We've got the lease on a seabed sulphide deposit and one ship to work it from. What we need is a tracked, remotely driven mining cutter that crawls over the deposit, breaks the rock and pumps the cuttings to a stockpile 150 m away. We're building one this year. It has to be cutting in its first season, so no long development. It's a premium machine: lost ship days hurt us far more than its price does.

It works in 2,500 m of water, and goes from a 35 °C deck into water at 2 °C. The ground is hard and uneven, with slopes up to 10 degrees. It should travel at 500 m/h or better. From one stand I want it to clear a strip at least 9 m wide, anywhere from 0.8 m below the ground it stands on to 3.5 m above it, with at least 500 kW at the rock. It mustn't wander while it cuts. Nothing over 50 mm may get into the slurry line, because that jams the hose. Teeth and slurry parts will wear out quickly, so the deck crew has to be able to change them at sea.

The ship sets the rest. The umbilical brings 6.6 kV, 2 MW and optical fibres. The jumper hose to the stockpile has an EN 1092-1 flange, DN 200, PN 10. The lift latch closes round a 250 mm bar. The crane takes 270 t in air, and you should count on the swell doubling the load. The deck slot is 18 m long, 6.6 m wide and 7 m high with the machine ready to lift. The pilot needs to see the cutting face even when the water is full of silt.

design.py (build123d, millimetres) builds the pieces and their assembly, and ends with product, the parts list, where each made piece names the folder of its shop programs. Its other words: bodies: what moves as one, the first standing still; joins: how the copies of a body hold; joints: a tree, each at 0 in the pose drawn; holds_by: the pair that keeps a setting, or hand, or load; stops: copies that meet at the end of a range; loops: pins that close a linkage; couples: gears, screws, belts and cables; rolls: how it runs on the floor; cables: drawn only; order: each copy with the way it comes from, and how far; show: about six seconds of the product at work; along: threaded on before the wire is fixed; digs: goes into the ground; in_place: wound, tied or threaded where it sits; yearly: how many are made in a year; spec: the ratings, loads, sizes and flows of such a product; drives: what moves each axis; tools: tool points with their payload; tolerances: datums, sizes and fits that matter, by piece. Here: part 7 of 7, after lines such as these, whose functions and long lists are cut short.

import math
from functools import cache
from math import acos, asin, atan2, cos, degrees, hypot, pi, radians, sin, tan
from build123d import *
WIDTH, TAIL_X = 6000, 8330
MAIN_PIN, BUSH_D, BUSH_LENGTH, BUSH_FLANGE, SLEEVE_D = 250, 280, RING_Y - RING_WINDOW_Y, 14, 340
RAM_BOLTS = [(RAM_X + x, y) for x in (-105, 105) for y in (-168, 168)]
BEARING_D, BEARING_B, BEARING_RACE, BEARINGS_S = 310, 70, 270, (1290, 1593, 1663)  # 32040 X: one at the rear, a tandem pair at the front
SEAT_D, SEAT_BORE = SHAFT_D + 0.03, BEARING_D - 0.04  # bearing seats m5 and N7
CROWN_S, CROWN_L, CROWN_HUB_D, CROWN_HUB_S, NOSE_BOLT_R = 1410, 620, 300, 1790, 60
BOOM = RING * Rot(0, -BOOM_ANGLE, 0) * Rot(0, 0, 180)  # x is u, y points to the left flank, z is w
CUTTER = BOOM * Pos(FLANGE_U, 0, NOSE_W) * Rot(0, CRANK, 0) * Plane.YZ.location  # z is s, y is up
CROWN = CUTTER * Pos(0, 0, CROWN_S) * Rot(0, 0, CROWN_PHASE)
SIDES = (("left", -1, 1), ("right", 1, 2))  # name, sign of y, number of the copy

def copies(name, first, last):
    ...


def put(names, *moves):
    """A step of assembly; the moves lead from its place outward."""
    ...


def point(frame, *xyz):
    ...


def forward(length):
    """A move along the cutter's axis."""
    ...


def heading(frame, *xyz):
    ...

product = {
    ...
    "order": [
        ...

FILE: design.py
        put(["Rear deck-3"], (0, 0, 4600)),
        put(["Rear deck-4"], (0, 0, 4600)),
        put(["Rear deck-5"], (0, 0, 4600)),
        put(["Rear deck-6"], (0, 0, 4600)),
        put(["Tail plate-1"], (0, 0, 4650)),
        put(["Truss post-1", "Truss post-2"], (0, 0, 4500)),
        put(["Truss brace-1", "Truss brace-2"], (0, 0, 4500)),
        put(["Truss flange-1", "Truss flange-2"], (0, 0, 3050)),

        put([*copies("Truss web", 1, 4)], (0, 0, 3000)),
        put(["Truss flange-3", "Truss flange-4"], (0, 0, 2700)),
        put(["Riser plate-1"], (0, 0, 2600)),
        put(["Termination seat-1"], (0, 0, 2600)),
        put(copies("Tail seat", 1, 2), (0, 0, 4600)),
        put(copies("Tower clamp", 1, 4), (0, -1500, 0)),
        put(copies("Tower clamp", 5, 8), (0, 1500, 0)),
        put(["Lift pin-1"], (0, -700, 0), (0, 0, 2400)),
        put(["Lift pin keeper-1"], (0, -100, 0), (0, 0, 2400)),
        put(copies("Bolt M16x45", 81, 84), (0, -100, 0), (0, 0, 2400)),
        put(["@left track"], (0, -1350, 0)),
        put(["Bolt M24x120-45", "Bolt M24x120-46"], (0, 0, 5550)),
        put([*copies("Bolt M24x120", 47, 50)], (0, 0, 230), (0, -850, 0)),
        put(["Bolt M24x120-51"], (0, 0, 125), (-1850, 0, 0)),
        put(["Bolt M24x120-52", "Bolt M24x120-53"], (0, 0, 5550)),
        put(["Bolt M24x120-54"], (0, 0, 310), (0, -550, 0)),
        put(["Bolt M24x120-55", "Bolt M24x120-56"], (0, 0, 270), (0, -750, 0)),
        put(["Bolt M24x120-57", "Bolt M24x120-58"], (0, 0, 310), (0, -950, 0)),
        put([*copies("Bolt M24x120", 59, 63)], (0, 0, 5550)),
        put(["Bolt M24x120-64"], (0, 0, 440), (0, -850, 0)),
        put(["Bolt M24x120-65"], (0, 0, 430), (0, -950, 0)),
        put([*copies("Bolt M24x120", 66, 72)], (0, 0, 5550)),
        put(["@right track"], (0, 1350, 0)),
        put([*copies("Bolt M24x120", 73, 77)], (0, 0, 125), (0, 950, 0)),
        put(["Bolt M24x120-78", "Bolt M24x120-79"], (0, 0, 5550)),
        put([*copies("Bolt M24x120", 80, 84)], (0, 0, 125), (0, 950, 0)),
        put(["Bolt M24x120-85", "Bolt M24x120-86"], (0, 0, 5550)),
        put(["Bolt M24x120-87", "Bolt M24x120-88"], (0, 0, 125), (0, 950, 0)),
        put([*copies("Bolt M24x120", 89, 100)], (0, 0, 5550)),
        {"put": ["Track-1"], "in_place": "wound"},
        {"put": ["Track-2"], "in_place": "wound"},
        put(["Pump motor-1", "Pump frame-1", "Pump casing-1", "Pump rotor-1"], (-4050, 0, 0)),
        put(["Bolt M24x90-109"], (0, 0, 95), (-2050, 0, 0)),
        put(["Bolt M24x90-110"], (0, 0, 4400)),
        put(["Bolt M24x90-111"], (0, 0, 95), (0, 4900, 0)),
        put(["Bolt M24x90-112"], (0, 0, 95), (0, -600, 0)),
        put(["Bolt M24x90-113"], (0, 0, 110), (-3300, 0, 0)),
        put(["Bolt M24x90-114"], (0, 0, 95), (0, -600, 0)),
        put(["Suction gasket-1"], (0, -1200, 0)),
        put(["@pump spool"], (0, -1700, 0)),
        put(["Bolt M20x60-109"], (65, 0, 0), (0, 0, 320), (0, -1050, 0)),
        put([*copies("Bolt M20x60", 110, 115)], (5400, 0, 0)),
        put(["Bolt M20x60-116"], (65, 0, 0), (0, 560, 0), (-4100, 0, 0)),
        put(["Hose end-1"], (0, 0, 300), (4500, 0, 0)),
        put(["Hose end-2", "Hose end-3"], (5650, 0, 0)),
        put([*copies("Bolt M20x60", 117, 121), "Bolt M20x60-124"], (0, 70, 0), (1500, 0, 0)),
        put(copies("Bolt M20x60", 122, 123), (0, 65, 0), (-6000, 0, 0)),
        put([*copies("Bolt M20x60", 125, 132)], (2261.01, 4848.75, 0)),
        put(["Bolt M20x60-133", "Bolt M20x60-134"], (0, -0, -65), (2050, 0, 0)),
        put([*copies("Bolt M20x60", 135, 137)], (0, -0, -550), (2200, 0, 0)),
        put([*copies("Bolt M20x60", 138, 140)], (0, -0, -65), (2150, 0, 0)),
        put(["@ring"], (-1600, 0, 0)),
        put(copies("Thrust shim", 1, 2), (-1600, 0, 0)),
        put([*copies("Main pin", 1, 4)], (0, 0, 5200)),
        put(["Pin cover-1"], (0, -0, -1200)),
        put(["Pin cover-2"], (0, 0, 360), (-1250, 0, 0)),
        put(["Pin cover-3"], (0, -0, -350), (-1250, 0, 0)),
        put(["Pin cover-4"], (0, 0, 2200)),
        put([*copies("Bolt M20x60", 1, 18)], (0, -0, -1200)),
        put([*copies("Bolt M20x60", 19, 36)], (0, 0, 350), (-1250, 0, 0)),
        put([*copies("Bolt M20x60", 37, 54)], (0, -0, -340), (-1250, 0, 0)),
        put([*copies("Bolt M20x60", 55, 72)], (0, 0, 2250)),
        put(["Grease nipple-1"], (0, -0, -1150)),
        put(["Grease nipple-2"], (0, 0, 350), (-1000, 0, 0)),
        put(["Grease nipple-3"], (0, -0, -340), (-1000, 0, 0)),
        put(["Grease nipple-4"], (0, 0, 2200)),
        *[put([f"Slew barrel-{k}", f"Slew rod-{k}"], (-30, -195 * way, 0), (-4050, 0, 0)) for name, way, k in SIDES],
        *[put([f"Eye pin-{k}"], (0, 0, 340), (-220, 300 * way, 0), (0, 0, 3350)) for name, way, k in SIDES],
        put(["Eye pin-3", "Eye pin-4"], (0, 0, 3700)),
        put(["Pin keeper-1", "Pin keeper-2"], (0, 0, 40), (-4100, 0, 0)),
        put(["Pin keeper-3", "Pin keeper-4"], (0, 0, 3400)),
        put(copies("Bolt M16x45", 1, 8), (0, 0, 65), (-6000, 0, 0)),
        put(copies("Bolt M16x45", 9, 16), (0, 0, 3400)),
        put(["Spud guide-1"], (0, 0, 40), (-3550, 0, 0)),
        put(["Spud guide-2"], (0, 0, -40), (-3550, 0, 0)),
        put(["Spud guide-3"], (0, 0, 40), (-3550, 0, 0)),
        put(["Spud guide-4"], (0, 0, -40), (-3550, 0, 0)),
        put([*copies("Bolt M16x100", 1, 4), *copies("Bolt M16x100", 9, 12)], (0, 0, 145), (-6000, 0, 0)),
        put([*copies("Bolt M16x100", 5, 8), *copies("Bolt M16x100", 13, 16)], (0, 0, -145), (-6000, 0, 0)),
        put(["@left spud"], (0, 0, 5800)),
        put(["@right spud"], (0, 0, 5800)),
        *[put([f"Bolt M24x90-{4 * k + n}"], (0, 0, 350), (RAM_BOLTS[0][0] - x + 1, 0, 0), (0, 2000 * way, 0)) for name, way, k in SIDES for n, (x, y) in enumerate(RAM_BOLTS, 97)],
        put(["Tower lid-1", "Tower lid-2"], (0, 0, 50)),
        put([*copies("Bolt M16x45", 45, 52)], (0, 0, 100)),
        put(["@left rack"], (0, 0, 4550)),
        put(["@right rack"], (0, 0, 4550)),
        put([*copies("Bolt M24x90", 125, 130)], (0, 0, 95), (0, -1700, 0)),
        put([*copies("Bolt M24x90", 131, 136)], (0, 0, 95), (0, 1700, 0)),
        put(["Power unit-1", "Power unit-2"], (0, 0, 20), (4000, 0, 0)),
        put(["Bolt M20x60-167"], (0, 0, 65), (3800, 0, 0)),
        put(["Bolt M20x60-168"], (0, 0, 65), (0, -1250, 0)),
        put(["Bolt M20x60-169"], (0, 0, 65), (2600, 0, 0)),
        put(["Bolt M20x60-170"], (0, 0, 65), (0, -1250, 0)),
        put(["Bolt M20x60-171"], (0, 0, 65), (3800, 0, 0)),
        put(["Bolt M20x60-172"], (0, 0, 65), (0, 1250, 0)),
        put(["Bolt M20x60-173"], (0, 0, 65), (2600, 0, 0)),
        put(["Bolt M20x60-174"], (0, 0, 65), (0, 1250, 0)),
        put(["Valve pack-1", "Valve pack-2"], (0, -1650, 0)),
        put(["Valve pack-3", "Valve pack-4"], (0, 1650, 0)),
        put([*copies("Bolt M16x45", 61, 64)], (0, 0, 50), (0, -1450, 0)),
        put([*copies("Bolt M16x45", 65, 68)], (0, 0, 50), (0, 1450, 0)),
        put([*copies("Compensator", 1, 5)], (0, -1200, 0)),
        put([*copies("Compensator", 6, 10)], (0, 1200, 0)),
        put(["Compensator-11", "Compensator-12"], (0, -1200, 0)),
        put(["Compensator-13", "Compensator-14"], (0, 1200, 0)),
        put([*copies("Bolt M12x35", 26, 28)], (0, 0, 40), (0, 5000, 0)),
        put([*copies("Bolt M12x35", 29, 34)], (0, 0, 40), (0, -1100, 0)),
        put([*copies("Bolt M12x35", 35, 45)], (0, 0, 40), (0, 5000, 0)),
        put([*copies("Bolt M12x35", 46, 48)], (0, 0, 40), (0, -1100, 0)),
        put([*copies("Bolt M12x35", 49, 53)], (0, 0, 40), (0, 5000, 0)),
        put(copies("Main compensator", 1, 2), (3550, 0, 0)),
        put([*copies("Reservoir", 1, 2), *copies("Oil cooler", 1, 2)], (0, 0, 4600)),
        put(copies("Bolt M20x60", 175, 190), (0, 0, 4600)),
        put(["Bolt M16x45-69"], (0, 0, 50), (0, -1050, 0)),
        put(["Bolt M16x45-70"], (0, 0, 3250)),
        put(["Bolt M16x45-71"], (0, 0, 50), (0, 1050, 0)),
        put(["Bolt M16x45-72"], (0, 0, 3250)),
        put([*copies("Beacon", 1, 4)], (0, 0, 3250)),
        put([*copies("Bolt M12x35", 54, 61)], (0, 0, 3250)),
        put(["@left pod"], (0, 0, 3250)),
        put(["@right pod"], (0, 0, 3250)),
        put([*copies("Bolt M12x35", 70, 77)], (0, 0, 3250)),
        put(["Transformer-1"], (0, 1200, 0)),
        put(["Bolt M24x90-115"], (0, 0, 860), (-2050, 0, 0)),
        put(["Bolt M24x90-116"], (0, 0, 4400)),
        put(["Bolt M24x90-117"], (0, 0, 860), (-2700, 0, 0)),
        put(["Bolt M24x90-118"], (0, 0, 4400)),
        put(["Bolt M24x90-119"], (0, 0, 830), (-3300, 0, 0)),
        put(["Bolt M24x90-120"], (0, 0, 4400)),
        put(["Termination box-1"], (0, 0, 2600)),
        put([*copies("Bolt M24x90", 121, 124)], (0, 0, 2650)),
        put(["Bolt M12x35-25"], (0, 0, 2650)),
        put(["Junction box-1", "Junction box-2"], (0, 0, 2750)),
        put([*copies("Bolt M16x45", 53, 56)], (0, 0, 2750)),
        put(["Hose manifold-1"], (0, 0, 2100)),
        put(["Hose manifold-2"], (0, 2900, 0)),
        put(["Hose manifold-3"], (0, -2900, 0)),
        put(["Bolt M20x60-149", "Bolt M20x60-150"], (0, 0, 2150)),
        put([*copies("Bolt M20x60", 151, 154)], (-750, 0, 0)),
        put(["Hose bulkhead-1"], (0, 0, 1950)),
        put(["Bolt M16x45-57", "Bolt M16x45-58"], (0, 0, 2000)),
        put([*copies("Anode", 1, 4)], (4400, 0, 0)),
        put(["Anode-5", "Anode-6"], (0, 0, 4550)),
        put(["Bolt M20x60-155"], (0, 0, 65), (0, -2850, 0)),
        put(["Bolt M20x60-156"], (0, 0, 4600)),
        put(["Bolt M20x60-157"], (0, 0, 65), (0, 2850, 0)),
        put(["Bolt M20x60-158", "Bolt M20x60-159"], (0, 0, 4600)),
        put(["Bolt M20x60-160"], (0, 0, 550), (2250, 0, 0)),
        put(["Bolt M20x60-161"], (0, 0, 4600)),
        put(["Bolt M20x60-162"], (0, 0, 215), (6000, 0, 0)),
        put([*copies("Bolt M20x60", 163, 166)], (0, 0, 4600)),
        put(["Sonar tilt drive-1", "Sonar head-1"], (0, 0, 2000)),
        put(["Bolt M16x60-1", "Bolt M16x60-2"], (0, -2800, 0)),
        put(["Bolt M16x60-3", "Bolt M16x60-4"], (0, 2800, 0)),
        put(["Camera-1", "Camera-2"], (-2050, 0, 0)),
        put(["Camera-3"], (0, -1300, 0)),
        put(["Camera-4"], (0, 1300, 0)),
        put([*copies("Bolt M12x35", 62, 69)], (0, 0, 2750)),
        put(["@boom"], heading(BOOM, 900, 0, 0), (-7500, 0, 0)),
        put(copies("Thrust shim", 3, 4), (0, 0, 3000)),
        put(["Boom pin-1"], (0, -2200, 0)),
        put(["Boom pin-2"], (0, 2200, 0)),
        put(["Boom pin cover-1"], (-0, -1800, 0)),
        put(["Boom pin cover-2"], (0, 1800, 0)),
        put([*copies("Bolt M20x60", 73, 90), *copies("Bolt M20x60", 191, 208)], (-0, -1850, 0)),
        put([*copies("Bolt M20x60", 91, 108), *copies("Bolt M20x60", 209, 226)], (0, 1850, 0)),
        put(["Grease nipple-5"], (-0, -1800, 0)),
        put(["Grease nipple-6"], (0, 1800, 0)),
        put(["Lift barrel-1", "Lift rod-1"], (-38.9, 0, -206.36), (39.31, -0, -7.41), (0, 0, -2050)),
        put(["Lift barrel-2", "Lift rod-2"], (-38.9, 0, -206.36), (39.31, -0, -7.41), (0, 0, -2050)),
        put(["Eye pin-5"], (0, -2900, 0)),
        put(["Eye pin-6"], (0, 2900, 0)),
        put(["Eye pin-7"], (-0, -2900, -0)),
        put(["Eye pin-8"], (0, 2900, 0)),
        put(["Pin keeper-5"], (0, -2600, 0)),
        put(["Pin keeper-6"], (0, 2600, 0)),
        put(["Pin keeper-7"], (-0, -2600, 0)),
        put(["Pin keeper-8"], (0, 2600, 0)),
        put([*copies("Bolt M16x45", 25, 28)], (0, -2600, 0)),
        put([*copies("Bolt M16x45", 29, 32)], (0, 2600, 0)),
        put([*copies("Bolt M16x45", 33, 36)], (-0, -2600, 0)),
        put([*copies("Bolt M16x45", 37, 40)], (0, 2600, 0)),
        put(["@cutter"], (-782.43, 0, -332.12)),
        put(copies("Cap screw M24x90", 1, 3), forward(95), (0, -2900, 0)),
        put(copies("Cap screw M24x90", 4, 12), forward(95), (0, 3150, 0)),
        put(copies("Cap screw M24x90", 13, 17), forward(95), (0, 3150, 0)),
        put(copies("Cap screw M24x90", 18, 21), forward(95), heading(CUTTER, 0, -60, 0), (0, 3150, 0)),
        put(copies("Cap screw M24x90", 22, 25), forward(95), (0, -3150, 0)),
        put([*copies("Cap screw M24x90", 26, 29)], (-87.45, 0, -37.12), (291.58, -0, -1573.21)),
        put([*copies("Cap screw M24x90", 30, 36)], (-87.45, 0, -37.12), (-0, -2800, -0)),
        put([*copies("Cap screw M24x90", 37, 40)], (-2347.29, 0, -996.36)),
        put(["Flange dowel-1"], (-359, 0, -152.39), (-0, -2800, -0)),
        put(["Flange dowel-2"], (-359, 0, -152.39), (-865.62, 0, 4670.46)),
        put(["Flange dowel-3", "Flange dowel-4"], (-359, 0, -152.39), (255.13, -0, -1376.56)),
    ],
    "show": [
        {"move": {"lift": 14, "sonar tilt": -10}, "seconds": 1},
        {"move": {"roll": 1500}, "seconds": 1.5},
        {"move": {"left spud": -605, "right spud": -605, "slew": 30, "thruster": 720}, "seconds": 1.2},
        {"move": {"lift": -3.5, "cutter": 360, "pump": 720, "sonar tilt": -32}, "seconds": 1},
        {"move": {"slew": -30, "cutter": 1440, "pump": 2880}, "seconds": 2.5, "steady": True},
        {"move": {"slew": 0, "lift": 0, "left spud": 0, "right spud": 0, "cutter": 1800, "sonar tilt": 0}, "seconds": 1.2},
    ],
    "tolerances": {
        "Bush sleeve": {"features": [{"at": [BUSH_D / 2, 0, BUSH_LENGTH / 2], "size": "JS7"}]},
        "Main bush": {"features": [{"at": [BUSH_D / 2 + 0.05, 0, -BUSH_LENGTH / 2], "size": "js7"}]},
        "Bearing cartridge": {"features": [{"at": [SEAT_BORE / 2, 0, s + BEARING_B / 2], "size": "JS7"} for s in BEARINGS_S[:2]]},
        "Cutter shaft": {"features": [{"at": [SEAT_D / 2, 0, BEARINGS_S[1]], "size": "js5"}]},
        "together": [["Housing flange", "Boom flange"]],
    },
    "spec": {"size": [15800, WIDTH, None], "grams": 240000000, "depth_m": 2500, "volts": 6600, "watts": 2000000, "ip": 68, "use": "vehicle, outdoor, wet", "celsius": [2, 35],
             "loads": [{"on": "Crown-1", "newtons": 480000, "way": [0, 1, 0], "at": point(CROWN, 0, 0, CROWN_L / 2)}]},
}
